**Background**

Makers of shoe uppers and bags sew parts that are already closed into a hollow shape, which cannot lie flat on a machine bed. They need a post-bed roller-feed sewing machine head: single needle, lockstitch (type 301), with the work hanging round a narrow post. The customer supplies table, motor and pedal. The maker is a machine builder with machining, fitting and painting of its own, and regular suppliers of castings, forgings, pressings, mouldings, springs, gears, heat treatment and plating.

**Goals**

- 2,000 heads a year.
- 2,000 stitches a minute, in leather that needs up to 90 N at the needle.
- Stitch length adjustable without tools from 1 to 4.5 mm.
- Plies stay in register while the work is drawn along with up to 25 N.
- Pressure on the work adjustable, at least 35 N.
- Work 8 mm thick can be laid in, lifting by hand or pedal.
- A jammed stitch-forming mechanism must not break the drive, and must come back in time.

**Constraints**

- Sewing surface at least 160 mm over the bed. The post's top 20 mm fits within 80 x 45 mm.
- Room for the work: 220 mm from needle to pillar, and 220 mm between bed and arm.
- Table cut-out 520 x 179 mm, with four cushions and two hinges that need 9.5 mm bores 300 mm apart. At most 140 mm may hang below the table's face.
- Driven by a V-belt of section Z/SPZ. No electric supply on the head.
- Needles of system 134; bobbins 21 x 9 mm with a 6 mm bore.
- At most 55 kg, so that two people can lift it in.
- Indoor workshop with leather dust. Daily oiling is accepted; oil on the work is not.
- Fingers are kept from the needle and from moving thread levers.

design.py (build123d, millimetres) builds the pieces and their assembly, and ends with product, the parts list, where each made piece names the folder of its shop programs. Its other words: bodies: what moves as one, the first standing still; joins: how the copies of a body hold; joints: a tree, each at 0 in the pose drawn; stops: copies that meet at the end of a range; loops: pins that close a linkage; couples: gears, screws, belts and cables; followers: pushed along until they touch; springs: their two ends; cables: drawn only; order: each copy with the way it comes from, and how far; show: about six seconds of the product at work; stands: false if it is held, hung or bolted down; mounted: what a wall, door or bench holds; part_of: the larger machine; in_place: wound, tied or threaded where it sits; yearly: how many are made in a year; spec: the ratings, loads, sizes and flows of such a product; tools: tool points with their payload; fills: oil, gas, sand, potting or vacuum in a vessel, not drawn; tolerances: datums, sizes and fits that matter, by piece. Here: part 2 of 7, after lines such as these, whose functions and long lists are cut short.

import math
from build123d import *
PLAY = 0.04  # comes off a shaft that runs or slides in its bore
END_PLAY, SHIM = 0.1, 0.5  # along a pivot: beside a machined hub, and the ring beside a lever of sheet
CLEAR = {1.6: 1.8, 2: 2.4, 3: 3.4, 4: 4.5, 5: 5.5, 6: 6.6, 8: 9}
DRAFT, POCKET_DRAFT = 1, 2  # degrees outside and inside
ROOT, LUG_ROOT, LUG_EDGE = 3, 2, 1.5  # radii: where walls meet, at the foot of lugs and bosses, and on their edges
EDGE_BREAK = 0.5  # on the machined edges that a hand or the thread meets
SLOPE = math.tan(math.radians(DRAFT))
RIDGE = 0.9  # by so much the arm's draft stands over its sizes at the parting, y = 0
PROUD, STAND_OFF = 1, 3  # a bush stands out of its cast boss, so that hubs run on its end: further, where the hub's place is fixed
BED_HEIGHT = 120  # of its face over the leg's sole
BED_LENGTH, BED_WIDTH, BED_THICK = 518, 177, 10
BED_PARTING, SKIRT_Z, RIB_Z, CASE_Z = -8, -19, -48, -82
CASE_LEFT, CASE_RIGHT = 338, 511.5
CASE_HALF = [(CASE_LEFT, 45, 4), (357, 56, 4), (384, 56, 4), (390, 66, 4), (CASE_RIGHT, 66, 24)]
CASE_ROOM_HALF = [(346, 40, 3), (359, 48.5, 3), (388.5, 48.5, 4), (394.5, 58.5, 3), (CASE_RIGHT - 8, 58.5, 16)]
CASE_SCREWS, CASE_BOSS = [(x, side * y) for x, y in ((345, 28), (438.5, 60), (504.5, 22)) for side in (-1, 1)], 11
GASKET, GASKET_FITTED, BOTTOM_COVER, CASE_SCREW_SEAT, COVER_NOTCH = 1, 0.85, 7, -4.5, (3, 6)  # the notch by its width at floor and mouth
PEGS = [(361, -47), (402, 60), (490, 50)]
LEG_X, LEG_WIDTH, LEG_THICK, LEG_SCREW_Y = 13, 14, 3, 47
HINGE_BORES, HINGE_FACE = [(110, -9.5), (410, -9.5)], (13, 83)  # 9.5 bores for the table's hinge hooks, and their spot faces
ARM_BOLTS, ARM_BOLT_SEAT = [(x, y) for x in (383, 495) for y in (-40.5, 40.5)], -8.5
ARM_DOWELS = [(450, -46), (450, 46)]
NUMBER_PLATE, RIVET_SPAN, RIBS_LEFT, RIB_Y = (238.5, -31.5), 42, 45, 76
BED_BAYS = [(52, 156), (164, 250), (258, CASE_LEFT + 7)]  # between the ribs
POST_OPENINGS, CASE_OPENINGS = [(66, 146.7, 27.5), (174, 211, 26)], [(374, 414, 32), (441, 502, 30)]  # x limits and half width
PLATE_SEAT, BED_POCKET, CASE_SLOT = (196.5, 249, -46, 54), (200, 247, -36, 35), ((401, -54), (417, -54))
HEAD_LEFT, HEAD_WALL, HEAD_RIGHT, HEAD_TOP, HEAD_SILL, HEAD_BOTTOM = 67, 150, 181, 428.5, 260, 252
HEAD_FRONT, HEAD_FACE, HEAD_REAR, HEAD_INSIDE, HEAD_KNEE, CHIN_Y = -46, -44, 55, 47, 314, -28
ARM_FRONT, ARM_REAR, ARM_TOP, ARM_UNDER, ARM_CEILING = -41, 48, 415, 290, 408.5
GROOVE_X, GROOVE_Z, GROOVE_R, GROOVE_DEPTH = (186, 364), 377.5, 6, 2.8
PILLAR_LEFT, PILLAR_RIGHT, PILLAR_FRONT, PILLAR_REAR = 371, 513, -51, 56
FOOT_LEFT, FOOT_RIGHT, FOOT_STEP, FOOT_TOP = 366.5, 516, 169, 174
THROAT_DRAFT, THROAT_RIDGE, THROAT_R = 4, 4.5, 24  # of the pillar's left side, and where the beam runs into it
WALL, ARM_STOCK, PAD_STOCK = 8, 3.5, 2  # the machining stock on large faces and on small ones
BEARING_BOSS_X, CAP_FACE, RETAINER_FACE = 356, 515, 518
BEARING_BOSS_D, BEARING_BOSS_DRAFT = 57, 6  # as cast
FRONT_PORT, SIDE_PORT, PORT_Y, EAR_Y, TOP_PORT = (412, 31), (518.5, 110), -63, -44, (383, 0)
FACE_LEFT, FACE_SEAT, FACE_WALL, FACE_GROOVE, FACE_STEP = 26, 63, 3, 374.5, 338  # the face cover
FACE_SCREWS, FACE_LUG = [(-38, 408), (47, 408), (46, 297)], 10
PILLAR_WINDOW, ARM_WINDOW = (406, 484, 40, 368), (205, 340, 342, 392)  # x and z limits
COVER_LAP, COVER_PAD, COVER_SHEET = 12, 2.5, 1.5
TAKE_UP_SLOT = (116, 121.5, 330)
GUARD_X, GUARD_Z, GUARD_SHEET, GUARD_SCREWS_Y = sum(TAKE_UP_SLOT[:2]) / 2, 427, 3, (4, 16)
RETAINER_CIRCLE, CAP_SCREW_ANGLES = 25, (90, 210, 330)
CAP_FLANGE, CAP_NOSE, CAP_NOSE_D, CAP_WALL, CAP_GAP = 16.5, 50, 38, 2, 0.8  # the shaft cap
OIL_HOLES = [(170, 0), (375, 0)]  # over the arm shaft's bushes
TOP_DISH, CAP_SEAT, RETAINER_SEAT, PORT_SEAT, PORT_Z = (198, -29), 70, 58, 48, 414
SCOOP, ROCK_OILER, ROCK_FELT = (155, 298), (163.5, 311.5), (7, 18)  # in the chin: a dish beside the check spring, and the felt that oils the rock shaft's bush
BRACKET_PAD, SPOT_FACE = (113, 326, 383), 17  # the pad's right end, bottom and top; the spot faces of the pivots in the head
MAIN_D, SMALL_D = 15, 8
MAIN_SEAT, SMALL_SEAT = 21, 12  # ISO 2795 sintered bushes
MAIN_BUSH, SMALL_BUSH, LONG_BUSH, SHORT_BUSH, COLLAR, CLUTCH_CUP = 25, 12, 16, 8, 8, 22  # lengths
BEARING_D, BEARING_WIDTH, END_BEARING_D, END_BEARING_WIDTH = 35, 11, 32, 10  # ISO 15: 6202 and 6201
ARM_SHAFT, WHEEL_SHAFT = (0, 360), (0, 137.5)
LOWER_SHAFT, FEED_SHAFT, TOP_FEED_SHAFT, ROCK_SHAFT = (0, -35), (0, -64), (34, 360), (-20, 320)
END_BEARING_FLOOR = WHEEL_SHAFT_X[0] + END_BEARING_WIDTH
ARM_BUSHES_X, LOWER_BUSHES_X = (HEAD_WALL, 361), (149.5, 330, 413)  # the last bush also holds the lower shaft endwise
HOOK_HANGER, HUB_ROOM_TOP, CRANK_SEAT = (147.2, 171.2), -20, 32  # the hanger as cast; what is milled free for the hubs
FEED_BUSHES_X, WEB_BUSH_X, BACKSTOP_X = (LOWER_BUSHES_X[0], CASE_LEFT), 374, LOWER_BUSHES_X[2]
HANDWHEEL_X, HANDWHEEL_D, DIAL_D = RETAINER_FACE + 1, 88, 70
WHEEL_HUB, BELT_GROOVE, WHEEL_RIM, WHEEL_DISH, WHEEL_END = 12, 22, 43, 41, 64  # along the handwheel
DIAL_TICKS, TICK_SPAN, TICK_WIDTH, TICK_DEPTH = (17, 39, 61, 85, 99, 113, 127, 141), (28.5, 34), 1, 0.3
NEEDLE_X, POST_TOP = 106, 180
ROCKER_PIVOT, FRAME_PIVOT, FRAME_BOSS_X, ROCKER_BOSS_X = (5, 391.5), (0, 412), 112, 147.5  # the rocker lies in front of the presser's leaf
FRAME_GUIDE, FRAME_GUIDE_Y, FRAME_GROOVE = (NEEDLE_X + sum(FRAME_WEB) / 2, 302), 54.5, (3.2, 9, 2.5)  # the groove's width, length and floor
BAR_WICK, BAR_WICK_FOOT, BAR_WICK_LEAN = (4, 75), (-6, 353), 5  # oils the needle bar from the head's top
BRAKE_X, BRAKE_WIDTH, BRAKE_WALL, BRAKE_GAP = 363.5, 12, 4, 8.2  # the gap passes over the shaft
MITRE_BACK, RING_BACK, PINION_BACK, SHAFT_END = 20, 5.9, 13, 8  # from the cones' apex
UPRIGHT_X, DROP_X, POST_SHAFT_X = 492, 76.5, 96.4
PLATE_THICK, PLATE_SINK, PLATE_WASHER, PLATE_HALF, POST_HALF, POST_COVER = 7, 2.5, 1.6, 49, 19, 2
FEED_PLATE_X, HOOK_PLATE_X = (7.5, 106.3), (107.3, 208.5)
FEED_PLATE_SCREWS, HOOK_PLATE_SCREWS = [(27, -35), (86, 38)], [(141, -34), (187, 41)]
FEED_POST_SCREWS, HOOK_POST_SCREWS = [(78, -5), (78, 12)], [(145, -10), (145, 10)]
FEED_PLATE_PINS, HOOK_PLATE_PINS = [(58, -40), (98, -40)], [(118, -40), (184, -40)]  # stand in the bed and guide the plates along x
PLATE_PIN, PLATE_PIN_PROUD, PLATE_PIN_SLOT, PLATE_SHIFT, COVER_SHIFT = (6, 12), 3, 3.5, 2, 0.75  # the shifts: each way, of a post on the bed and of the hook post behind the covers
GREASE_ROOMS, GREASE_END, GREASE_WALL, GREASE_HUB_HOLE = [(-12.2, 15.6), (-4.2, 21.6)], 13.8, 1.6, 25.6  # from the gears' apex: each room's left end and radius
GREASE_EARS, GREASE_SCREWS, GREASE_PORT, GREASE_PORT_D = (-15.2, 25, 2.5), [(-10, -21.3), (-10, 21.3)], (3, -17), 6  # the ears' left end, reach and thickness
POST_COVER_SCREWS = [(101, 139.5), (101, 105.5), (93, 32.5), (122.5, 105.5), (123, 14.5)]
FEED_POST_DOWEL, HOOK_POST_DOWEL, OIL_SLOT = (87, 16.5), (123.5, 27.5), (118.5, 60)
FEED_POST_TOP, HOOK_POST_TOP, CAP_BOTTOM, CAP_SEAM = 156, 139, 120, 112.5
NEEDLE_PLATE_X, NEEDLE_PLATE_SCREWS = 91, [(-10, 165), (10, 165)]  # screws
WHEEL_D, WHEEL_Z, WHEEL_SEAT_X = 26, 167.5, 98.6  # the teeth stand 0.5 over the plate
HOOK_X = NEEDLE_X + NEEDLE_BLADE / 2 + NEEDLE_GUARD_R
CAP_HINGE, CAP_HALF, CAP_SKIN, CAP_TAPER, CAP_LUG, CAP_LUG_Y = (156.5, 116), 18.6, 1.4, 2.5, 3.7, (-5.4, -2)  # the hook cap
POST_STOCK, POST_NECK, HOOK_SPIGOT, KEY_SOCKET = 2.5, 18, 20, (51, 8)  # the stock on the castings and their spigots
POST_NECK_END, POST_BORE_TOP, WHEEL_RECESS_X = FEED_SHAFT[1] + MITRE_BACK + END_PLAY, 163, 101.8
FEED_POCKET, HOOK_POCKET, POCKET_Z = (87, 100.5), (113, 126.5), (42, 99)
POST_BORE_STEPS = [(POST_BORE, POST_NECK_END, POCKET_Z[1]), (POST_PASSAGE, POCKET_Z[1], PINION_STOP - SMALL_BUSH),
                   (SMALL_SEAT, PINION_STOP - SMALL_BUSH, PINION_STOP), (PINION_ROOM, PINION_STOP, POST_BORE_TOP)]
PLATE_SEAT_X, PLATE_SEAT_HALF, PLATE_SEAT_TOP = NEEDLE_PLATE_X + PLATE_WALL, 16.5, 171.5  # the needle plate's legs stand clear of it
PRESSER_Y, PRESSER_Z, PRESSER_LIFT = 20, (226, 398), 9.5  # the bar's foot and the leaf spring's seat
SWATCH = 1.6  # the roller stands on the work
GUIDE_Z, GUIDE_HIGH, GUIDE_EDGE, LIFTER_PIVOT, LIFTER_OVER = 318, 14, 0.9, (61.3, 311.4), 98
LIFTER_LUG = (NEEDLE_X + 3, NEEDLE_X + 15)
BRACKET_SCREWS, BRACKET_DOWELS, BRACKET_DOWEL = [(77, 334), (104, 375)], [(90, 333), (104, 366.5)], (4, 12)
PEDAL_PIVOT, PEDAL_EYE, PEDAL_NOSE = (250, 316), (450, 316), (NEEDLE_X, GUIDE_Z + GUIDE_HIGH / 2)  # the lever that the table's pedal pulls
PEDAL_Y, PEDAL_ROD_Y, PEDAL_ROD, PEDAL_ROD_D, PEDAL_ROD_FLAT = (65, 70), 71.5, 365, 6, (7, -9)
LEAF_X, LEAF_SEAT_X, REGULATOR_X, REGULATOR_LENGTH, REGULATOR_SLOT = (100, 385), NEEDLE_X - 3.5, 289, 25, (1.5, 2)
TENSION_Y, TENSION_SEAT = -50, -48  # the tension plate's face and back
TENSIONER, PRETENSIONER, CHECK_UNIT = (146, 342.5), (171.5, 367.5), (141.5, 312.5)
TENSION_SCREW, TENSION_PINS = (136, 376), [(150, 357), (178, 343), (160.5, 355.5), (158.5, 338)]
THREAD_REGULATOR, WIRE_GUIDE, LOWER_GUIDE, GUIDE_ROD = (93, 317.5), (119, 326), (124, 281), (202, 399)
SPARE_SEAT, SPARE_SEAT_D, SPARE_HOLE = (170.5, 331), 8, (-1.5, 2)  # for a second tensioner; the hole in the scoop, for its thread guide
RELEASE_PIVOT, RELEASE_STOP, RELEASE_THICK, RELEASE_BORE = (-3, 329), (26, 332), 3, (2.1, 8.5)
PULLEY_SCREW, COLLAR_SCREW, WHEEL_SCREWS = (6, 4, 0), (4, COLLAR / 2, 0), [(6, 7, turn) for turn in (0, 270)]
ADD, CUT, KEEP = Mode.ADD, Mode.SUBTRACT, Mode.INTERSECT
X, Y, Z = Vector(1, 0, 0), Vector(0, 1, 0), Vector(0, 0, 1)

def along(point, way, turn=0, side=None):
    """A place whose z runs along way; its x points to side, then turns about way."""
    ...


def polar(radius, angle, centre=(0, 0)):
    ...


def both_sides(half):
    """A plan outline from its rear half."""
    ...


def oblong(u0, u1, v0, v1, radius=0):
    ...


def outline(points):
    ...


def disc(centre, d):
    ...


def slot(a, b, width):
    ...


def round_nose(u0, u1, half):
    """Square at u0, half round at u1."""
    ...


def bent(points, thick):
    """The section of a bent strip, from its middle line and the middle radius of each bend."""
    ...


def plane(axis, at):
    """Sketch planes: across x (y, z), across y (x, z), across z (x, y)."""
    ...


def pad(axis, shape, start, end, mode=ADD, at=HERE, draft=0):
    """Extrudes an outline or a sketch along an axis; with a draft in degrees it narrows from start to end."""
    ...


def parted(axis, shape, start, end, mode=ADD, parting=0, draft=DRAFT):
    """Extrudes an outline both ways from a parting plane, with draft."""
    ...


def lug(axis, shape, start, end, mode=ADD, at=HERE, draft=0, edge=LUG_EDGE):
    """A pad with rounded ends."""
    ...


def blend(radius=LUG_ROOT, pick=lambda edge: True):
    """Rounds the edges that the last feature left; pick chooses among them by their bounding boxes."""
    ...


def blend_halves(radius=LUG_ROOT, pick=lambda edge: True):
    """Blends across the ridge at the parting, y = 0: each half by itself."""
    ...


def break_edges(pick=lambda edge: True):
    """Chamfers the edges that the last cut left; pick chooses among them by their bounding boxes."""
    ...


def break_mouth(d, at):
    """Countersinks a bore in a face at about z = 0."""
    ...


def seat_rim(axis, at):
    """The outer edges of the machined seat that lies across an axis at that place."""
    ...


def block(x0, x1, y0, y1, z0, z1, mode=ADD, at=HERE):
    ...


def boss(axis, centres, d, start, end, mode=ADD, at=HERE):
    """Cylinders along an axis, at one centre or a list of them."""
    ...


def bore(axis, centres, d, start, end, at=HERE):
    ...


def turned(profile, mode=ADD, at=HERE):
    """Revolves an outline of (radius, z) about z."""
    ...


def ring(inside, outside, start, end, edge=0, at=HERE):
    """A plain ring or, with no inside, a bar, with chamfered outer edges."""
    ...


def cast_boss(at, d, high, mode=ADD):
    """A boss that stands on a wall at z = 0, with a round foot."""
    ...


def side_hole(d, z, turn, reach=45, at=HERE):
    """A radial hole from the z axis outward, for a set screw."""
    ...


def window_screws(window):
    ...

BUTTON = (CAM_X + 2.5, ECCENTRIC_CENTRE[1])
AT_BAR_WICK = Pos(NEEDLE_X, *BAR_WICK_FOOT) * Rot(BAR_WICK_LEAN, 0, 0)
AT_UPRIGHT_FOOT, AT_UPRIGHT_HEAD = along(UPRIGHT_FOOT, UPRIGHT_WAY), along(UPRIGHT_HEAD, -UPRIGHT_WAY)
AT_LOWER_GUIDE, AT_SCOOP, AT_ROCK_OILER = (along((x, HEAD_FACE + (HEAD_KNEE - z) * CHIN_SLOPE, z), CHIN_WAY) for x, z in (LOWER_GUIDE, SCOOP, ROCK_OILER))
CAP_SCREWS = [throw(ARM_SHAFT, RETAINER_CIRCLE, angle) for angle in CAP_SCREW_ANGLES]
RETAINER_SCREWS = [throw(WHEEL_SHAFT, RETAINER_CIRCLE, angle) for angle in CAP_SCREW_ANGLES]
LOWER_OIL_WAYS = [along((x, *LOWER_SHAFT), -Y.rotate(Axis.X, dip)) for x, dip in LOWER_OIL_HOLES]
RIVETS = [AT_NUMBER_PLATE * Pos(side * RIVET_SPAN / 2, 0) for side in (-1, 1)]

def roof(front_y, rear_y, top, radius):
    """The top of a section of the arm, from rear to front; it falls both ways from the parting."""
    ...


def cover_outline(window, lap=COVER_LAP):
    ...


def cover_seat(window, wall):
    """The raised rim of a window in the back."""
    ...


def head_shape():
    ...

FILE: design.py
def beam_shape():
    throat = [(ARM_FRONT, 365, 332), (-20, 362.5, ARM_UNDER), (0, 361, ARM_UNDER - 0.5), (25, 362.5, ARM_UNDER), (ARM_REAR, 365, 318)]  # its corner: y, x, z
    with BuildPart() as beam:
        pad("x", [(ARM_FRONT, 240), (ARM_REAR, 240), *roof(ARM_FRONT, ARM_REAR, ARM_TOP, 7)], 160, 525)
        loft([plane("y", y) * outline([(150, 230), (x + (z - 230) / 4, 230), (x, z, THROAT_R), (150, z)]) for y, x, z in throat], ruled=True, mode=CUT)
        fillet([e for e in beam.edges().filter_by(Plane.XZ) if abs(e.center().Y) > 1 and 161 < e.center().X < 390 and 241 < e.center().Z < 340], 6)
        (start, end), r = GROOVE_X, GROOVE_R
        turned([(0, start), (r, start, r - 0.5), (r, end, r - 0.5), (0, end)], CUT, along((0, ARM_FRONT + GROOVE_DEPTH - r, GROOVE_Z), X))
        blend()
        pad("y", disc(PEDAL_PIVOT, 15), PEDAL_Y[0] + PAD_STOCK, 34, draft=-3)  # the pedal lever's boss
        blend()
        cover_seat(ARM_WINDOW, ARM_REAR)
    return beam.part


def pillar_shape():
    foot, shaft = FOOT_LEFT - THROAT_RIDGE, PILLAR_LEFT - THROAT_RIDGE
    with BuildPart() as pillar:
        pad("x", [(-PILLAR_REAR, -ARM_STOCK), (PILLAR_REAR, -ARM_STOCK), (PILLAR_REAR, 385, 6), (ARM_REAR - 6, 406), (ARM_FRONT + 10, 406),
                  (PILLAR_FRONT, 364, 6), (PILLAR_FRONT, FOOT_TOP, 3), (-PILLAR_REAR, FOOT_STEP, 5)], 350, 525)
        parted("y", [(foot, -20), (540, -20), (540, 430), (shaft, 430), (shaft, FOOT_TOP + 4, 3), (foot, FOOT_STEP + 3, 8)], -60, 60, KEEP, draft=THROAT_DRAFT)
        blend(ROOT, lambda edge: edge.size.Z > 0.1 and abs(edge.center().Y) > 32)
        pad("x", disc(WHEEL_SHAFT, BEARING_BOSS_D), BEARING_BOSS_X - ARM_STOCK, FOOT_LEFT + 3, draft=-BEARING_BOSS_DRAFT)
        blend_halves()
        lug("y", disc(FRONT_PORT, 35), PORT_Y, -50, draft=-10)
        blend(ROOT)
        cover_seat(PILLAR_WINDOW, PILLAR_REAR)
    return pillar.part


def arm_skin():
    """The outside of the casting, with stock on its sole, its face and its seats."""
    foot, shaft = FOOT_RIGHT + RIDGE, PILLAR_RIGHT + RIDGE
    with BuildPart() as skin:
        add(pillar_shape())
        add(beam_shape())
        blend_halves(ROOT, lambda edge: edge.min.X < 520)
        parted("y", [(100, -10), (foot, -10), (foot, FOOT_STEP + 2, 6), (shaft, FOOT_TOP + 1, 3), (shaft, 420), (100, 420)], -70, 70, KEEP)
        blend_halves(ROOT, lambda edge: edge.max.Z > 1 and (edge.min.Z > 400 or abs(edge.center().Y) > 35))
        with BuildPart():
            boss("x", ARM_SHAFT, CAP_SEAT, 505, CAP_FACE + ARM_STOCK)
            boss("x", WHEEL_SHAFT, RETAINER_SEAT, 505, RETAINER_FACE + ARM_STOCK)
        blend_halves()
        lug("y", oblong(505, SIDE_PORT[0] + 8, SIDE_PORT[1] - 29, SIDE_PORT[1] + 13, 5), 0.8 - PILLAR_REAR, EAR_Y, draft=-DRAFT)  # the ear under the side port
        blend()
        with BuildPart():
            at_port = along((SIDE_PORT[0], PORT_Y, SIDE_PORT[1]), -Y)
            turned([(0, -10), (24, -10), (17.5, -6.5, 3), (16.5, 0, 1.5), (0, 0)], at=at_port)
            pad("z", oblong(-30, 7.5, -30, 12.5, 5), 1, -11, KEEP, at_port, -DRAFT)
        add(head_shape())
        blend(ROOT)
    return skin.part


def head_room():
    wall, (pad_x, *pad_z) = HEAD_WALL + PROUD, BRACKET_PAD
    with BuildPart() as room:
        pad("x", [(-21, 249), (36, 249), (HEAD_INSIDE + 1, 301, 6), *roof(-36, HEAD_INSIDE + 1, 421, 4), (-36, 312, 6)], 55, wall + 5)
        pad("y", [(50, 245), (126, 245), (126, 261, 1), (144, 261, 5), (wall, 275, 5), (wall, 430), (50, 430)], -50, 60, KEEP)
        blend_halves(ROOT, lambda edge: edge.min.X > 100 and edge.max.Z > 250)
        lug("x", [(-8.5, 428), (-8, 404, 7.5), (8, 404, 7.5), (8.5, 428)], FRAME_BOSS_X - PAD_STOCK, wall + 5, CUT)
        blend_halves()
        for centre in (ROCKER_PIVOT, RELEASE_PIVOT):
            cast_boss(along((wall, *centre), -X), 12, wall - ROCKER_BOSS_X + PAD_STOCK, CUT)
        cast_boss(along((wall, *ARM_SHAFT), -X), CRANK_SEAT - 4, PROUD + PAD_STOCK, CUT)
        for y, z in FACE_SCREWS:
            lug("x", slot((y, z), (1.3 * y, z), FACE_LUG), 50, 82, CUT)
            blend(ROOT, lambda edge: edge.max.X > 56)
        lug("z", oblong(96, 116, 11, 60, 6), 240, 280, CUT)  # for the presser bar's bush
        blend(pick=lambda edge: edge.max.Z > 250)
        pad("y", oblong(45, pad_x, *pad_z, 3), HEAD_INSIDE - PAD_STOCK, 50, CUT)
        blend(pick=lambda edge: edge.max.X > 56)
        lug("y", oblong(56, 93, 338, 367, 4), HEAD_FRONT + WALL, -30, edge=ROOT)  # keeps the wall even behind its raised field
    return room.part


def beam_room():
    left, right = HEAD_WALL + WALL, PILLAR_LEFT
    with BuildPart() as room:
        pad("x", [(-15, 298, 4), (0, 297.5), (21, 298, 4), (41, 322, 4), *roof(-32, 41, ARM_CEILING, 4), (-32, 331, 4)], HEAD_WALL, right + WALL)
        block(left, right, -50, 50, ARM_UNDER, ARM_TOP, KEEP)
        blend_halves(ROOT)
        cast_boss(along((left, *ARM_SHAFT), X), 34, MAIN_BUSH - PROUD - WALL, CUT)
        cast_boss(along((right, *ARM_SHAFT), -X), 34, right - ARM_BUSHES_X[1] - PROUD, CUT)
        for centre, d in ((ROCKER_PIVOT, 12), (ROCK_SHAFT, 22)):
            cast_boss(along((left, *centre), X), d, SMALL_BUSH - WALL, CUT)
    return room.part


def pillar_room():
    left, foot_left = (x + WALL - RIDGE for x in (PILLAR_LEFT, FOOT_LEFT))
    right, foot_right = (x - WALL + RIDGE for x in (PILLAR_RIGHT, FOOT_RIGHT))
    with BuildPart() as room:
        pad("x", [(-48, -10), (48, -10), (48, 382, 4), (41, 393, 4), *roof(-33, 41, ARM_CEILING, 4), (-33, 382, 4), (-43, 360, 4), (-43, 169, 2), (-48, 164, 4)], 360, 520)
        parted("y", [(foot_left, -20), (foot_right, -20), (foot_right, 172, 4), (right, 176, 2), (right, 420), (left, 420), (left, 176, 2), (foot_left, 171, 4)], -60, 60, KEEP)
        blend_halves(ROOT, lambda edge: edge.max.Z > 0 and (edge.min.Z > 400 or abs(edge.center().Y) > 30))
        with BuildPart(mode=CUT):
            lug("x", disc(ARM_SHAFT, 45), CAP_FACE - 15, CAP_FACE)
            lug("x", disc(WHEEL_SHAFT, RETAINER_SEAT), RETAINER_FACE - 15, RETAINER_FACE)
            lug("x", disc(ARM_SHAFT, 34), PILLAR_LEFT, ARM_BUSHES_X[1] + MAIN_BUSH - PROUD)
        blend_halves()
        for shape in (disc(ROCK_SHAFT, 22), slot(TOP_FEED_SHAFT, (55, TOP_FEED_SHAFT[1]), 22)):
            lug("x", shape, PILLAR_LEFT, WEB_BUSH_X + SMALL_BUSH - PROUD, CUT)
            blend()
        with BuildPart(mode=CUT):
            for x, y in ARM_BOLTS:
                lug("z", oblong(-9, 21, -9, 21, 9), -15, 28, at=Pos(x - 12 * (x < 440), y - 12 * (y < 0)))
            for centre in ARM_DOWELS:
                lug("z", disc(centre, 16), -15, 16)
        blend(pick=lambda edge: edge.max.Z > 0)
        lug("z", oblong(-11, 35, -35, 11, 10), MITRE_BACK + END_PLAY + STAND_OFF, 38, CUT, AT_UPRIGHT_HEAD)
        blend()
    return room.part


def arm_core():
    """The rooms in head, beam and pillar, joined through the webs, and the windows in the back."""
    with BuildPart() as core:
        add([head_room(), beam_room(), pillar_room()])
        pad("x", oblong(5, 21, 303, 321, 5), HEAD_WALL - 1, PILLAR_LEFT + WALL + 2)
        pad("x", oblong(PRESSER_Y - 8, PRESSER_Y + 8, PRESSER_Z[1] - 7, ARM_CEILING - 0.5, 2), HEAD_WALL - 3, 163)  # the leaf spring passes here, with room to bow
        pad("x", oblong(PRESSER_Y - 7.5, PRESSER_Y + 7.5, PRESSER_Z[1], PRESSER_Z[1] + 7, 1), PILLAR_LEFT - 1, 381)  # and rests here
        for window, wall in ((PILLAR_WINDOW, PILLAR_REAR), (ARM_WINDOW, ARM_REAR)):
            pad("y", oblong(*window, 10), wall + COVER_PAD + ARM_STOCK + 1, wall - WALL - 2, draft=POCKET_DRAFT)
    return core.part


def bearing_seat(d, depth, mouth, way):
    """The room of a seat with its lead-in; the shoulder touches the outer ring only."""
    r = d / 2
    turned([(0, -2), (r + 0.5, -2), (r + 0.5, 0), (r, 0.5), (r, depth), (r - 2.5, depth), (r - 2.5, 20), (0, 20)], at=along(mouth, way))


def guard_seat():
    return oblong(GUARD_X - 8, GUARD_X + 8, -14, 26, 5)


def bracket_seat():
    return oblong(HEAD_INSIDE - 20, HEAD_INSIDE, BRACKET_PAD[1] - 11, BRACKET_PAD[2] + 11, 8)


def lifter_seat():
    return oblong(HEAD_REAR, HEAD_REAR + 22, LIFTER_PIVOT[1] - 17, LIFTER_PIVOT[1] + 17, 8)


def take_up_slot():
    left, right, bottom = TAKE_UP_SLOT
    return oblong(left, right, bottom, 435, 2.5)


def guide_slot():
    """The presser guide's tail runs in it; its ends stop the presser bar."""
    return oblong(NEEDLE_X - 2.5, NEEDLE_X + 2.5, GUIDE_Z - SWATCH, GUIDE_Z + GUIDE_HIGH + PRESSER_LIFT - SWATCH, 1.5)


def make_arm():
    """Head, beam and pillar in one hollow iron casting."""
    with BuildPart() as arm:
        add(arm_skin())
        add(arm_core(), mode=CUT)
        # Faces, spot faces and slots
        with BuildPart(mode=CUT):
            block(350, 525, -70, 70, -10, 0)
            block(50, HEAD_LEFT, -70, 70, 240, 440)
            block(120, 190, -60, TENSION_SEAT, 290, 395)
            for window, wall in ((PILLAR_WINDOW, PILLAR_REAR), (ARM_WINDOW, ARM_REAR)):
                pad("y", cover_outline(window, COVER_LAP + 1), wall + COVER_PAD, 70)
            boss("y", PEDAL_PIVOT, 20, PEDAL_Y[0], 70)
            boss("x", WHEEL_SHAFT, CAP_SEAT, 350, BEARING_BOSS_X)
            boss("x", ARM_SHAFT, CAP_SEAT + 6, CAP_FACE, 525)
            boss("x", WHEEL_SHAFT, RETAINER_SEAT + 6, RETAINER_FACE, 525)
            boss("x", FRAME_PIVOT, SPOT_FACE, 100, FRAME_BOSS_X)
            boss("x", [ROCKER_PIVOT, RELEASE_PIVOT], SPOT_FACE, 140, ROCKER_BOSS_X)
            boss("x", ARM_SHAFT, CRANK_SEAT, 140, HEAD_WALL)
            pad("x", bracket_seat(), 50, BRACKET_PAD[0] + 3)
            pad("x", lifter_seat(), 100, LIFTER_LUG[0])
            pad("y", guide_slot(), 45, 60)
        seats = ("z", 0), ("x", HEAD_LEFT), ("y", PILLAR_REAR + COVER_PAD), ("y", ARM_REAR + COVER_PAD)
        chamfer([edge for seat in seats for edge in seat_rim(*seat)], EDGE_BREAK)
        with BuildPart(mode=CUT):
            boss("z", TOP_PORT, PORT_SEAT, PORT_Z, 420)
            boss("z", TOP_DISH, 12, ARM_TOP - 2.5, 420)
            pad("z", guard_seat(), GUARD_Z, 435)
        break_edges()
        lip = BEARING_BOSS_D / 2 + ARM_STOCK * math.tan(math.radians(BEARING_BOSS_DRAFT)) - EDGE_BREAK
        turned([(lip - 1, -1), (lip + 1, -1), (lip + 1, 1)], CUT, along((BEARING_BOSS_X, *WHEEL_SHAFT), X))
        pad("y", take_up_slot(), -50, -22, CUT)
        break_edges(lambda edge: edge.max.Y < ARM_FRONT or edge.min.Z > GUARD_Z)
        # Shaft bores: ISO 15 seats for 6201 and 6202, ISO 2795 seats for the bushes
        with BuildPart(mode=CUT):
            boss("x", ARM_SHAFT, MAIN_SEAT, HEAD_WALL - 1, 390)
            bearing_seat(BEARING_D, BEARING_WIDTH, (CAP_FACE, *ARM_SHAFT), -X)
            bearing_seat(BEARING_D, BEARING_WIDTH, (RETAINER_FACE, *WHEEL_SHAFT), -X)
            bearing_seat(END_BEARING_D, END_BEARING_FLOOR - BEARING_BOSS_X, (BEARING_BOSS_X, *WHEEL_SHAFT), X)
            boss("x", ROCK_SHAFT, SMALL_SEAT, HEAD_WALL - 1, 390)
            boss("x", TOP_FEED_SHAFT, SMALL_SEAT, HEAD_WALL - 1, CAP_FACE)
            boss("z", (0, 0), SMALL_SEAT, -60, 39, at=AT_UPRIGHT_HEAD)
            boss("z", (NEEDLE_X, PRESSER_Y), SMALL_SEAT, 255, 281)
        chamfer(seat_rim("x", CAP_FACE), EDGE_BREAK)
        # Ports and oil ways
        with BuildPart(mode=CUT):
            boss("z", TOP_PORT, END_BEARING_D, ARM_CEILING - 4, 420)
            turned([(0, -1), (13.5, -1), (13.5, 1.5), (10, 1.5), (10, 20), (0, 20)], at=along((FRONT_PORT[0], PORT_Y, FRONT_PORT[1]), Y))
            boss("y", (SIDE_PORT[0] - 2, SIDE_PORT[1]), 12, PORT_Y, PORT_Y + 8)
            boss("z", OIL_HOLES, 4, ARM_SHAFT[1], 430)
            boss("z", (0, 0), BAR_WICK[0], 0, BAR_WICK[1] + 5, at=AT_BAR_WICK)
            boss("z", (0, 0), ROCK_FELT[0], -ROCK_FELT[1] - 5, 2, at=AT_ROCK_OILER)
        break_mouth(27, along((FRONT_PORT[0], PORT_Y, FRONT_PORT[1]), -Y))
        # Tapped and reamed holes
        with BuildPart(mode=CUT):
            boss("z", (REGULATOR_X, PRESSER_Y), 8, 405, 420)
            boss("z", ARM_BOLTS, 8, 0, 22)
            boss("z", ARM_DOWELS, 6, 0, 11)
            boss("x", FACE_SCREWS, 4, HEAD_LEFT, HEAD_LEFT + 12)
            boss("x", FRAME_PIVOT, 6, FRAME_BOSS_X, FRAME_BOSS_X + 15)
            boss("x", ROCKER_PIVOT, 5, ROCKER_BOSS_X, 163)
            boss("x", RELEASE_PIVOT, 3, ROCKER_BOSS_X, 163)
            boss("x", RELEASE_STOP, 3, HEAD_WALL, 163)
            boss("x", LIFTER_PIVOT, 4, NEEDLE_X, NEEDLE_X + 18)
            boss("x", CAP_SCREWS, 4, CAP_FACE - 14, CAP_FACE)
            boss("x", RETAINER_SCREWS, 4, RETAINER_FACE - 12, RETAINER_FACE)
            boss("z", [(GUARD_X, y) for y in GUARD_SCREWS_Y], 4, GUARD_Z - 9, GUARD_Z)
            boss("y", window_screws(PILLAR_WINDOW), 4, 46, 60)
            boss("y", window_screws(ARM_WINDOW), 4, 40, 60)
            boss("y", BRACKET_SCREWS, CLEAR[5], 45, 60)
            boss("y", BRACKET_DOWELS, BRACKET_DOWEL[0], 45, 60)
            boss("y", BUTTON, 6, 45, 60)
            boss("y", FRAME_GUIDE, SMALL_D, 45, 60)
            boss("y", PEDAL_PIVOT, 4, PEDAL_Y[0] - 12, PEDAL_Y[0])
            boss("y", [TENSION_SCREW, CHECK_UNIT, THREAD_REGULATOR], 4, -50, -33)
            boss("y", TENSIONER, 5, -50, -33)
            boss("y", PRETENSIONER, 3, -50, -38)
            boss("y", WIRE_GUIDE, 2.6, -50, -35)  # both are set in retaining compound
            boss("y", GUIDE_ROD, 5.1, -50, -31)
            boss("z", (0, 0), 4, -10, 1, at=AT_LOWER_GUIDE)
            boss("z", SPARE_HOLE, 4, -9, 0, at=AT_SCOOP)
    return arm.part


def hanger(section, x0, x1):
    """Carries bushes under the bed; its section is across x."""
    with BuildPart() as piece:
        pad("x", section, x0 - 1, x1 + 1)
        pad("z", oblong(x0, x1, -30, 30), BED_PARTING, CASE_Z, KEEP, draft=DRAFT)
        blend(LUG_EDGE, lambda edge: edge.min.Z < BED_PARTING - 2)
    add(piece.part)


def bed_skin():
    """The bed as the sand forms it, parted under its plate: skirt, ribs, shaft hangers and the outside of the gear case."""
    half, under, root = BED_WIDTH / 2, -BED_THICK, BED_PARTING - 1
    lower, feed = LOWER_SHAFT[1] - 16, FEED_SHAFT[1] - 10.5
    with BuildPart() as bed:
        pad("z", oblong(0, BED_LENGTH, -half, half, 12), BED_PARTING, 0, draft=POCKET_DRAFT)
        fillet(bed.edges().group_by(Axis.Z)[-1], 3)
        pad("z", oblong(0, BED_LENGTH, -half, half, 12), BED_PARTING, under, draft=30)
        lug("z", both_sides([(4.5, 57, 3), (19, 57, 4), (19, 80, 5), (503, 80, 5)]), SKIRT_Z, BED_PARTING, draft=-POCKET_DRAFT, edge=1)  # the skirt
        blend(2.5)
        lug("z", oblong(RIBS_LEFT, 357, -RIB_Y, RIB_Y, 3), RIB_Z, under, draft=-DRAFT, edge=1)
        blend(2.5)
        with BuildPart(mode=CUT):
            for x0, x1 in BED_BAYS:
                lug("z", oblong(x0 + 1, x1 - 1, WALL + 1 - RIB_Y, RIB_Y - WALL - 1, 5), under, CASE_Z, draft=-1.5, edge=ROOT)
        blend(1, lambda edge: edge.max.Z < SKIRT_Z)
        pad("z", both_sides(CASE_HALF), CASE_Z, root, draft=-DRAFT)
        blend()
        with BuildPart():  # gussets
            pad("x", [(-79.5, SKIRT_Z + 4), (-62, RIB_Z - 3), (62, RIB_Z - 3), (79.5, SKIRT_Z + 4)], 480, 496)
            pad("z", oblong(482, 494, -85, 85), under, CASE_Z, KEEP, draft=POCKET_DRAFT)
            blend(LUG_EDGE, lambda edge: edge.size.Z > 1)
        blend(LUG_EDGE)
        hanger([(-17, root), (-16, lower + 7, 12), (-10.5, lower - 5, 8), (-10, feed, 9.5), (10, feed, 9.5), (10.5, lower - 5, 8), (16, lower + 7, 12), (17, root)], *HOOK_HANGER)
        blend()
        hanger([(-17, root), (-15.7, lower, 15.5), (15.7, lower, 15.5), (17, root)], LOWER_BUSHES_X[1] + PROUD, CASE_LEFT + 5)
        blend(LUG_EDGE)
        with BuildPart():
            for x, z in HINGE_BORES:
                lug("z", oblong(x - 9, x + 9, 70, half - 4, 3), z - 12, BED_PARTING, draft=-POCKET_DRAFT, edge=1)
        blend(LUG_EDGE)
        lug("z", oblong(194, 252, -43, 43, 4), -15, BED_PARTING, draft=-POCKET_DRAFT)  # the floor of the pocket
        blend()
        lug("z", oblong(*BED_POCKET, 3), BED_PARTING, 5, CUT, draft=-POCKET_DRAFT, edge=LUG_ROOT)
        for x0, x1, y in POST_OPENINGS:
            parted("z", oblong(x0, x1, -y, y, 4), -16, 1, CUT, BED_PARTING, -POCKET_DRAFT)
        x0, x1, y = POST_OPENINGS[0]
        lug("z", oblong(x1 - 10, x1 + 5, -18, 18, 4), BED_PARTING + 1, 5, CUT, draft=-POCKET_DRAFT, edge=LUG_ROOT)  # room for the heads of the hook post's screws
    return bed.part


def case_core():
    """The room in the gear case, less its web, bosses and lugs, and the openings toward the pillar."""
    with BuildPart() as core:
        pad("z", both_sides(CASE_ROOM_HALF), CASE_Z - 5, -BED_THICK)
        fillet(core.edges().group_by(Axis.Z)[-1], 2.5)
        lug("z", oblong(418, 424, -45, 65, 2.5), -78, -5, CUT)
        blend()
        with BuildPart(mode=CUT):
            for x, length in ((CASE_LEFT, SMALL_BUSH - PROUD), (BACKSTOP_X, CLUTCH_CUP)):
                lug("x", disc(FEED_SHAFT, 20), x - PAD_STOCK, x + length, edge=0.8)
            for x, stock in zip(LOWER_BUSHES_X[1:], (-PROUD, PAD_STOCK)):
                lug("x", disc(LOWER_SHAFT, 29), x - stock, x + MAIN_BUSH + stock, edge=0.8)
        blend()
        with BuildPart(mode=CUT):
            lug("z", oblong(-10.5, 30, -11, 11, 10), MITRE_BACK + END_PLAY + STAND_OFF, 38, at=AT_UPRIGHT_FOOT)
            for centre in CASE_SCREWS:
                lug("z", disc(centre, CASE_BOSS), CASE_Z - 10, CASE_Z + 16)
        blend(pick=lambda edge: edge.max.Z > CASE_Z)
        for x0, x1, y in CASE_OPENINGS:
            pad("z", oblong(x0, x1, -y, y, 4), -BED_THICK - ROOT, 5, draft=-POCKET_DRAFT)
    return core.part


def hub_rooms():
    """What is milled from below, so that the bushes of the lower shaft and the backstop end flush with machined faces."""
    first, _, last = LOWER_BUSHES_X
    return [oblong(x, x + 20, -26, 26, 8) for x in (first - 20, last - 20, last + MAIN_BUSH)]


def make_bed():
    with BuildPart() as bed:
        add(bed_skin())
        add(case_core(), mode=CUT)
        # Milled seats and the slot
        chamfer(seat_rim("z", CASE_Z), EDGE_BREAK)
        pad("z", oblong(*PLATE_SEAT, 10), -2, 1, CUT)
        break_edges(lambda edge: edge.size.Z < 0.1)
        pad("y", slot(*CASE_SLOT, 8), -70, -55, CUT)
        break_edges(lambda edge: edge.max.Y < -CASE_HALF[-1][1])
        bore("y", HINGE_BORES, *HINGE_FACE, BED_WIDTH / 2 + 1)
        break_edges()
        with BuildPart(mode=CUT):
            for room in hub_rooms():
                pad("z", room, CASE_Z, HUB_ROOM_TOP)
            boss("z", ARM_BOLTS, 15, -BED_THICK - ROOT, ARM_BOLT_SEAT)
        # Bores and holes
        with BuildPart(mode=CUT):
            boss("x", LOWER_SHAFT, MAIN_SEAT, 40, 440)
            boss("x", FEED_SHAFT, SMALL_SEAT, 130, 515)  # N6, for the cup of the backstop HFL0822; the bushes are sized after pressing
            boss("z", (0, 0), SMALL_SEAT, MITRE_BACK, 39, at=AT_UPRIGHT_FOOT)
            for place in LOWER_OIL_WAYS:
                boss("z", (0, 0), 3, 0, 24, at=place)
            boss("y", (BRAKE_X, FEED_SHAFT[1]), 4, 45, 60)
            boss("y", HINGE_BORES, 9.5, 70, BED_WIDTH / 2)
            boss("z", ARM_BOLTS, CLEAR[8], -BED_THICK, 0)
            boss("z", ARM_DOWELS, 6, -BED_THICK, 0)
            boss("z", FEED_PLATE_PINS + HOOK_PLATE_PINS, PLATE_PIN[0], SKIRT_Z, 0)
            boss("z", FEED_PLATE_SCREWS + HOOK_PLATE_SCREWS, 6, SKIRT_Z, 0)
            boss("z", CASE_SCREWS, 4, CASE_Z, CASE_Z + 11)
            boss("z", [(LEG_X, -LEG_SCREW_Y), (LEG_X, LEG_SCREW_Y)], 5, SKIRT_Z, SKIRT_Z + 12)
            boss("z", (PEDAL_EYE[0], PEDAL_ROD_Y), 6.2, SKIRT_Z - ROOT, 0)
            for place in RIVETS:
                boss("z", (0, 0), 2, -6, 1, at=place)
        break_mouth(MAIN_SEAT, along((RIBS_LEFT, *LOWER_SHAFT), -X))
        break_mouth(SMALL_SEAT, along((CASE_RIGHT, *FEED_SHAFT), X))
        for x, z in HINGE_BORES:
            break_mouth(9.5, along((x, HINGE_FACE[1], z), Y))
    return bed.part


def make_case_gasket():
    with BuildPart() as gasket:
        pad("z", both_sides(CASE_HALF), -GASKET, 0)
        pad("z", both_sides(CASE_ROOM_HALF), -GASKET, 0, CUT)
        boss("z", CASE_SCREWS, CASE_BOSS, -GASKET, 0)
        bore("z", CASE_SCREWS, CLEAR[4], -GASKET, 0)
    return gasket.part


def make_bottom_cover():
    """Catches the oil that drips in the gear case; off its table, the head stands on the pegs."""
    sole = -BED_HEIGHT - CASE_Z + GASKET_FITTED
    with BuildPart() as cover:
        pad("z", both_sides(CASE_HALF), 0, -BOTTOM_COVER, draft=POCKET_DRAFT)
        chamfer(cover.edges().group_by(Axis.Z)[0], 1.5)
        with BuildSketch(mode=Mode.PRIVATE) as pan:
            add(outline(both_sides(CASE_ROOM_HALF)))
            offset(amount=2)
            with Locations(*CASE_SCREWS):
                Circle(CASE_BOSS / 2 + 0.5, mode=CUT)
        with BuildPart(mode=CUT) as hollow:
            pad("z", pan.sketch, 0, -4, draft=6)
            fillet(hollow.edges().group_by(Axis.Z)[0], 1)
        for x, y in PEGS:
            loft([plane("z", z) * outline(oblong(x - w, x + w, y - t, y + t, 1.2)) for z, w, t in ((sole, 2.8, 1.4), (-6, 7.8, 2))])
            blend(1)
        bore("z", CASE_SCREWS, CLEAR[4], -BOTTOM_COVER, 0)
        for centre in CASE_SCREWS:
            turned([(0, CASE_SCREW_SEAT), (4.4, CASE_SCREW_SEAT, 0.5), (4.7, -BOTTOM_COVER), (0, -BOTTOM_COVER)], CUT, Pos(*centre))
        floor, mouth = (width / 2 for width in COVER_NOTCH)
        for x, y in CASE_SCREWS[2:4]:  # the seats of the middle screws are open to the edge
            pad("y", [(x - mouth, -BOTTOM_COVER), (x - floor, CASE_SCREW_SEAT, 0.5), (x + floor, CASE_SCREW_SEAT, 0.5), (x + mouth, -BOTTOM_COVER)], y, 1.2 * y, CUT)
    return cover.part

def leg_line():
    """The strap's middle line, with the radii of its bends."""
    top, sole = -LEG_THICK / 2, -BED_HEIGHT - SKIRT_Z + LEG_THICK / 2
    return [(-55, top), (-36, top, 4.5), (-18, sole, 6), (18, sole, 6), (36, top, 4.5), (55, top)]


def make_support_leg():
    with BuildPart() as leg:
        pad("x", bent(leg_line(), LEG_THICK), -LEG_WIDTH / 2, LEG_WIDTH / 2)
        bore("z", [(0, -LEG_SCREW_Y), (0, LEG_SCREW_Y)], CLEAR[5], -LEG_THICK, 0)
    return leg.part


def face_cover_shape(wall):
    """Its outside or, a wall further in, its hollow; the head's groove and step run round it."""
    left, face, groove, step = FACE_LEFT + wall, HEAD_FRONT + wall, FACE_GROOVE, FACE_STEP
    with BuildPart() as shape:
        pad("x", [(face, 440), (face, groove + 7.5, 8), (face + 4, groove, 7), (face, groove - 7.5, 8), (face, step + 4, 10), (HEAD_FACE + wall, step - 4, 10), (HEAD_FACE + wall, HEAD_KNEE, 12),
                  (CHIN_Y + wall, HEAD_BOTTOM + wall, 5 - wall), (42 - wall, HEAD_BOTTOM + wall, 5 - wall), (HEAD_REAR - wall, 300, 12), (HEAD_REAR - wall, 440)], HEAD_LEFT + wall, 20, draft=DRAFT)
        pad("y", [(80, 230), (72 + wall, 230), (left + 4.5, HEAD_KNEE + 3, 12), (left + 3.5, step - 4, 10), (left + 1.5, step + 4, 10),
                  (left + 1, groove - 7.5, 10), (left + 3.2, groove, 10), (left + 0.5, groove + 7.5, 10), (left, HEAD_TOP - 5 - wall, 6 - wall), (80, HEAD_TOP - wall)], -50, 60, KEEP)
        blend(LUG_ROOT if wall else 4, lambda edge: edge.min.X < HEAD_LEFT - 1)
    return shape.part


def make_face_cover():
    with BuildPart() as cover:
        add(face_cover_shape(0))
        with BuildPart(mode=CUT):  # the hollow, less the screws' bosses
            add(face_cover_shape(FACE_WALL))
            for y, z in FACE_SCREWS:
                pad("x", slot((y, z), (1.3 * y, z), 10.5), 80, 20, CUT, draft=-1.6)
                blend(1, lambda edge: edge.min.X < HEAD_LEFT)
        for centre in FACE_SCREWS:
            turned([(0, -5), (CLEAR[4] / 2, -5), (2.5, 0), (4.1, 0, 0.5), (5.3, 42), (0, 42)], CUT, along((FACE_SEAT, *centre), -X))
    return cover.part


def window_cover(window):
    with BuildPart() as cover:
        pad("y", cover_outline(window), 0, COVER_SHEET)
        bore("y", window_screws(window), CLEAR[4], 0, COVER_SHEET)
    return cover.part


def make_pillar_cover():
    return window_cover(PILLAR_WINDOW)


def make_arm_cover():
    return window_cover(ARM_WINDOW)


def make_shaft_cap():
    """Covers the arm shaft's free end."""
    rim, nose, wall = CAP_SEAT / 2, CAP_NOSE_D / 2, CAP_WALL
    wells = [Pos(*polar(RETAINER_CIRCLE, angle), COVER_SHEET) for angle in CAP_SCREW_ANGLES]  # for the screws of the bearing's retainer
    with BuildPart() as cap:
        turned([(rim, CAP_GAP), (rim - 0.5, CAP_FLANGE, 4.5), (nose, CAP_FLANGE, 1), (nose - 0.7, CAP_NOSE, 4), (0, CAP_NOSE), (0, CAP_NOSE - wall),
                (nose - 0.7 - wall, CAP_NOSE - wall, 2), (nose - wall, CAP_FLANGE - wall, 1), (rim - 0.5 - wall, CAP_FLANGE - wall, 1), (rim - wall, CAP_GAP)])
        with BuildPart():
            for place in wells:
                turned([(0, 0), (5.5, 0, 1.5), (5.8, CAP_FLANGE - 3), (0, CAP_FLANGE - 3)], at=place)
        blend(0.6)
        for place in wells:
            turned([(0, 0), (CLEAR[4] / 2, 0), (CLEAR[4] / 2 + 0.05, wall), (4, wall, 0.5), (4.3, CAP_FLANGE), (0, CAP_FLANGE)], CUT, place)
    return cap.part


def make_bearing_retainer():
    """Holds the outer ring of a 6202 bearing."""
    with BuildPart() as plate:
        ring(31, RETAINER_SEAT, 0, COVER_SHEET)
        bore("z", [polar(RETAINER_CIRCLE, angle) for angle in CAP_SCREW_ANGLES], CLEAR[4], 0, COVER_SHEET)
    return plate.part


def make_bearing_plug():
    with BuildPart() as plug:
        turned([(0, 3), (23.5, 3, 1.5), (23.5, 0), (16.3, 0), (16.3, -3.2), (15.5, -4), (13, -4), (13, 0), (0, 0)])
    return plug.part


def make_front_plug():
    with BuildPart() as plug:
        turned([(0, 2), (13.1, 2, 1), (13.1, 0), (10.3, 0), (10.3, -6), (9.5, -7), (7.5, -7), (7.5, 0), (0, 0)])
    return plug.part


def make_side_plug():
    with BuildPart() as plug:
        boss("z", (2, 0), 23, 0, 1.5)
        block(8.5, 15, -15, 15, 0, 2, CUT)
        turned([(6.3, 0), (6.3, -5), (5.5, -6), (3.5, -6), (3.5, 0)])
    return plug.part


def make_take_up_guard():
    foot = GUARD_SHEET / 2
    with BuildPart() as guard:
        pad("x", bent([(22, foot), (-5, foot, 13.5), (-53, 24.5, 15), (-72.5, -1, 26), (-72.5, -46.5)], GUARD_SHEET), -6, 6)
        pad("y", [(-6, 30), (-6, -46.5, 5), (6, -46.5, 5), (6, 30)], -80, 30, KEEP)
        bore("z", [(0, y) for y in GUARD_SCREWS_Y], CLEAR[4], 0, GUARD_SHEET)
    return guard.part


def make_handwheel():
    """Rim, stitch dial and pulley in one; the groove takes a V-belt of section Z (SPZ): 8.5 at 2 deep, 11 deep, 34 degrees."""
    dial, rim, hole = DIAL_D / 2, HANDWHEEL_D / 2, MAIN_D / 2
    (start, end), r = TICK_SPAN, TICK_WIDTH / 2
    mouth, floor = (4.25 + depth * math.tan(math.radians(17)) for depth in (2, -9))
    with BuildPart() as wheel:
        turned([(hole, 0.5), (hole + 0.5, 0), (14.5, 0), (17, 2.5), (17, WHEEL_HUB, 1), (dial, WHEEL_HUB, 1.5),
                (dial, BELT_GROOVE - mouth, EDGE_BREAK), (dial - 11, BELT_GROOVE - floor), (dial - 11, BELT_GROOVE + floor), (dial, BELT_GROOVE + mouth, EDGE_BREAK),
                (dial, WHEEL_RIM - 3), (38, WHEEL_RIM - 2, EDGE_BREAK), (38, WHEEL_RIM), (rim, WHEEL_RIM, 2), (rim, WHEEL_END, 4), (34, WHEEL_END, 2), (27, WHEEL_DISH, 2),
                (hole + EDGE_BREAK, WHEEL_DISH), (hole, WHEEL_DISH - EDGE_BREAK)])
        for screw in WHEEL_SCREWS:
            side_hole(*screw, reach=18)
        for turn in DIAL_TICKS:
            turned([(0, start), (r, start, r - 0.01), (r, end, r - 0.01), (0, end)], CUT, Rot(0, 0, turn) * Pos(dial - TICK_DEPTH + r, 0))
    return wheel.part


def make_number_plate():
    with BuildPart() as plate:
        pad("z", slot((-RIVET_SPAN / 2, 0), (RIVET_SPAN / 2, 0), 11), 0, 0.5)
        bore("z", [(-RIVET_SPAN / 2, 0), (RIVET_SPAN / 2, 0)], 2.2, 0, 0.5)
    return plate.part


# ---------------------------------------------------------------- Posts


def post_plate(x0, x1, screws, pins, post_screws):
    """A base plate; its slots let the post shift toward the needle, and two pins under it keep the gears' axes on each other."""
    with BuildPart() as plate:
        left = x0 < NEEDLE_X
        pad("z", [(x0, -PLATE_HALF, 4 * left), (x1, -PLATE_HALF, 4 * (not left)), (x1, PLATE_HALF, 4 * (not left)), (x0, PLATE_HALF, 4 * left)], 0, PLATE_THICK)
        chamfer([e for e in plate.edges().group_by(Axis.Z)[-1] if abs(e.center().X - NEEDLE_X) > 2], 1)
        for x, y in screws:
            pad("z", slot((x - 2.5, y), (x + 2.5, y), 13), PLATE_THICK - PLATE_SINK, PLATE_THICK, CUT)
            pad("z", slot((x - PLATE_SHIFT, y), (x + PLATE_SHIFT, y), CLEAR[6]), 0, PLATE_THICK, CUT)
        for x, y in pins:
            pad("z", slot((x - PLATE_SHIFT, y), (x + PLATE_SHIFT, y), PLATE_PIN[0] + PLAY), 0, PLATE_PIN_SLOT, CUT)
        bore("z", post_screws, CLEAR[5], 0, PLATE_THICK)
    return plate.part


def make_feed_post_plate():
    with BuildPart() as plate:
        add(post_plate(*FEED_PLATE_X, FEED_PLATE_SCREWS, FEED_PLATE_PINS, FEED_POST_SCREWS))
        bore("z", (POST_SHAFT_X, 0), POST_NECK, 0, PLATE_THICK)
        bore("z", KEY_SOCKET, 10, 2, PLATE_THICK)  # takes the setting key
    return plate.part


def make_hook_post_plate():
    with BuildPart() as plate:
        add(post_plate(*HOOK_PLATE_X, HOOK_PLATE_SCREWS, HOOK_PLATE_PINS, HOOK_POST_SCREWS))
        bore("z", (HOOK_X, 0), HOOK_SPIGOT, 0, PLATE_THICK)
        bore("z", GREASE_SCREWS, 3, 0, 5.3, Pos(HOOK_X, 0))
    return plate.part


def grease_room(wall):
    """The inside of the grease case or, a wall further out, its outside."""
    height = -LOWER_SHAFT[1]
    flare = height * SLOPE
    with BuildPart() as room:
        for start, radius in GREASE_ROOMS:
            left, right, r = start - wall - flare, GREASE_END + wall + flare, radius + wall
            with BuildPart():
                pad("x", [(-r - flare, 0), (r * (SLOPE - 1), -height - r, r - 1), (r * (1 - SLOPE), -height - r, r - 1), (r + flare, 0)], left - 1, right + 1)
                pad("z", oblong(left, right, -40, 40), 0, -70, KEEP, draft=DRAFT)
                blend(0.8 + wall, lambda edge: edge.min.Z < -1)
        blend(0.8, lambda edge: edge.min.Z < -1 and edge.max.X < 0)
    return room.part


def make_grease_case():
    """Shuts the hook's gears in, under the post's plate; the gear's hub fills the hole in its end, and the set screw stays outside."""
    left, reach, thick = GREASE_EARS
    with BuildPart() as case:
        add(grease_room(GREASE_WALL))
        pad("z", oblong(left, 0, -reach, reach, 2), 0, -thick, draft=DRAFT)
        blend(0.5, lambda edge: edge.max.Z < -1)
        add(grease_room(0), mode=CUT)
        bore("z", GREASE_SCREWS, CLEAR[3], -thick, 0)
        bore("x", LOWER_SHAFT, GREASE_HUB_HOLE, 0, 20)
        bore("y", GREASE_PORT, GREASE_PORT_D, -30, 0)
    return case.part


def post_cover_holes(screws, dowel, dowel_d):
    for side in (-1, 1):
        bore("y", screws, 4, side * POST_HALF, side * (POST_HALF - 9))
    bore("y", dowel, dowel_d, -POST_HALF, 9 - POST_HALF)


def post_pocket(x0, x1, stock):
    """Lightens a post from behind."""
    with BuildPart(mode=Mode.PRIVATE) as pocket:
        pad("y", oblong(x0, x1, *POCKET_Z, 4), 1, POST_HALF + stock, draft=-POCKET_DRAFT)
        fillet(pocket.edges().group_by(Axis.Y)[0], ROOT)
    return pocket.part


def feed_post_casting(stock=POST_STOCK):
    """Parted at y = 0; of its outer sides only the left one stays as cast."""
    right, sole, top = FEED_PLATE_X[1] + stock, PLATE_THICK - stock, PLATE_SEAT_TOP + stock
    with BuildPart() as post:
        parted("y", [(72, sole), (right, sole), (right, top), (90.5, top), (90.5, FEED_POST_TOP + 2), (80.5, 139, 6), (80.5, 36, 8), (72, 14, 3)], -POST_HALF - stock, POST_HALF + stock)
        add(post_pocket(*FEED_POCKET, stock), mode=CUT)
    return post.part


def make_feed_post():
    right, shaft = FEED_PLATE_X[1], (POST_SHAFT_X, 0)
    with BuildPart() as post:
        add(feed_post_casting())
        block(60, right, -POST_HALF, POST_HALF, PLATE_THICK, FEED_POST_TOP, KEEP)
        with BuildPart():  # seat of the needle plate
            pad("z", both_sides([(PLATE_SEAT_X, PLATE_SEAT_HALF, 2), (right, PLATE_SEAT_HALF)]), FEED_POST_TOP, PLATE_SEAT_TOP)
            pad("y", [(PLATE_SEAT_X, PLATE_SEAT_TOP - 3.5), (PLATE_SEAT_X + 3.5, PLATE_SEAT_TOP), (PLATE_SEAT_X, PLATE_SEAT_TOP)], -POST_HALF, POST_HALF, CUT)
        ring(0, POST_NECK - PLAY, POST_NECK_END, PLATE_THICK + 1, 0.5, Pos(*shaft))
        bore("x", (0, WHEEL_Z), WHEEL_D + 2, WHEEL_RECESS_X, right)
        bore("x", (0, WHEEL_Z), 20, WHEEL_SEAT_X, right)
        for step in POST_BORE_STEPS:
            bore("z", shaft, *step)
        bore("x", [(0, WHEEL_Z), *NEEDLE_PLATE_SCREWS], 3, NEEDLE_PLATE_X, right)
        post_cover_holes(POST_COVER_SCREWS[:3], FEED_POST_DOWEL, 8)
        bore("z", FEED_POST_SCREWS, 5, PLATE_THICK, PLATE_THICK + 11)
    return post.part


def swept_nose(back, radius, half):
    """Flat at front and rear; its half round right side follows a line of (x, z) with round bends."""
    (right, foot), *_ = back
    with BuildLine() as path:
        FilletPolyline(*[(x, 0, z) for x, z in back], radius=radius)
    return sweep(plane("z", foot) * round_nose(right - 80, right, half), path.wire(), normal=Z, mode=Mode.PRIVATE)


def hook_post_casting():
    """Parted at y = 0; its round right side stays as cast, and so does the stop under the lug for the cap's hinge."""
    sole, wide, (hinge_x, hinge_z) = PLATE_THICK - POST_STOCK, POST_HALF + POST_STOCK, CAP_HINGE
    with BuildPart() as post:
        add(swept_nose([(166, 0), (166, 13), (155.5, 28), (151.5, 41), (149.5, 92), (151.5, 100), (151.5, 150)], 22, wide))
        parted("y", oblong(HOOK_PLATE_X[0] - POST_STOCK, 170, sole, HOOK_POST_TOP + POST_STOCK), -30, 30, KEEP)
        with BuildPart():
            parted("y", slot((146, hinge_z), CAP_HINGE, 7), CAP_LUG_Y[1] - PAD_STOCK, 6)
            parted("y", oblong(146, hinge_x + CAP_BOTTOM - hinge_z, 109.5, hinge_z), CAP_LUG_Y[1] - PAD_STOCK, 6)
    return post.part
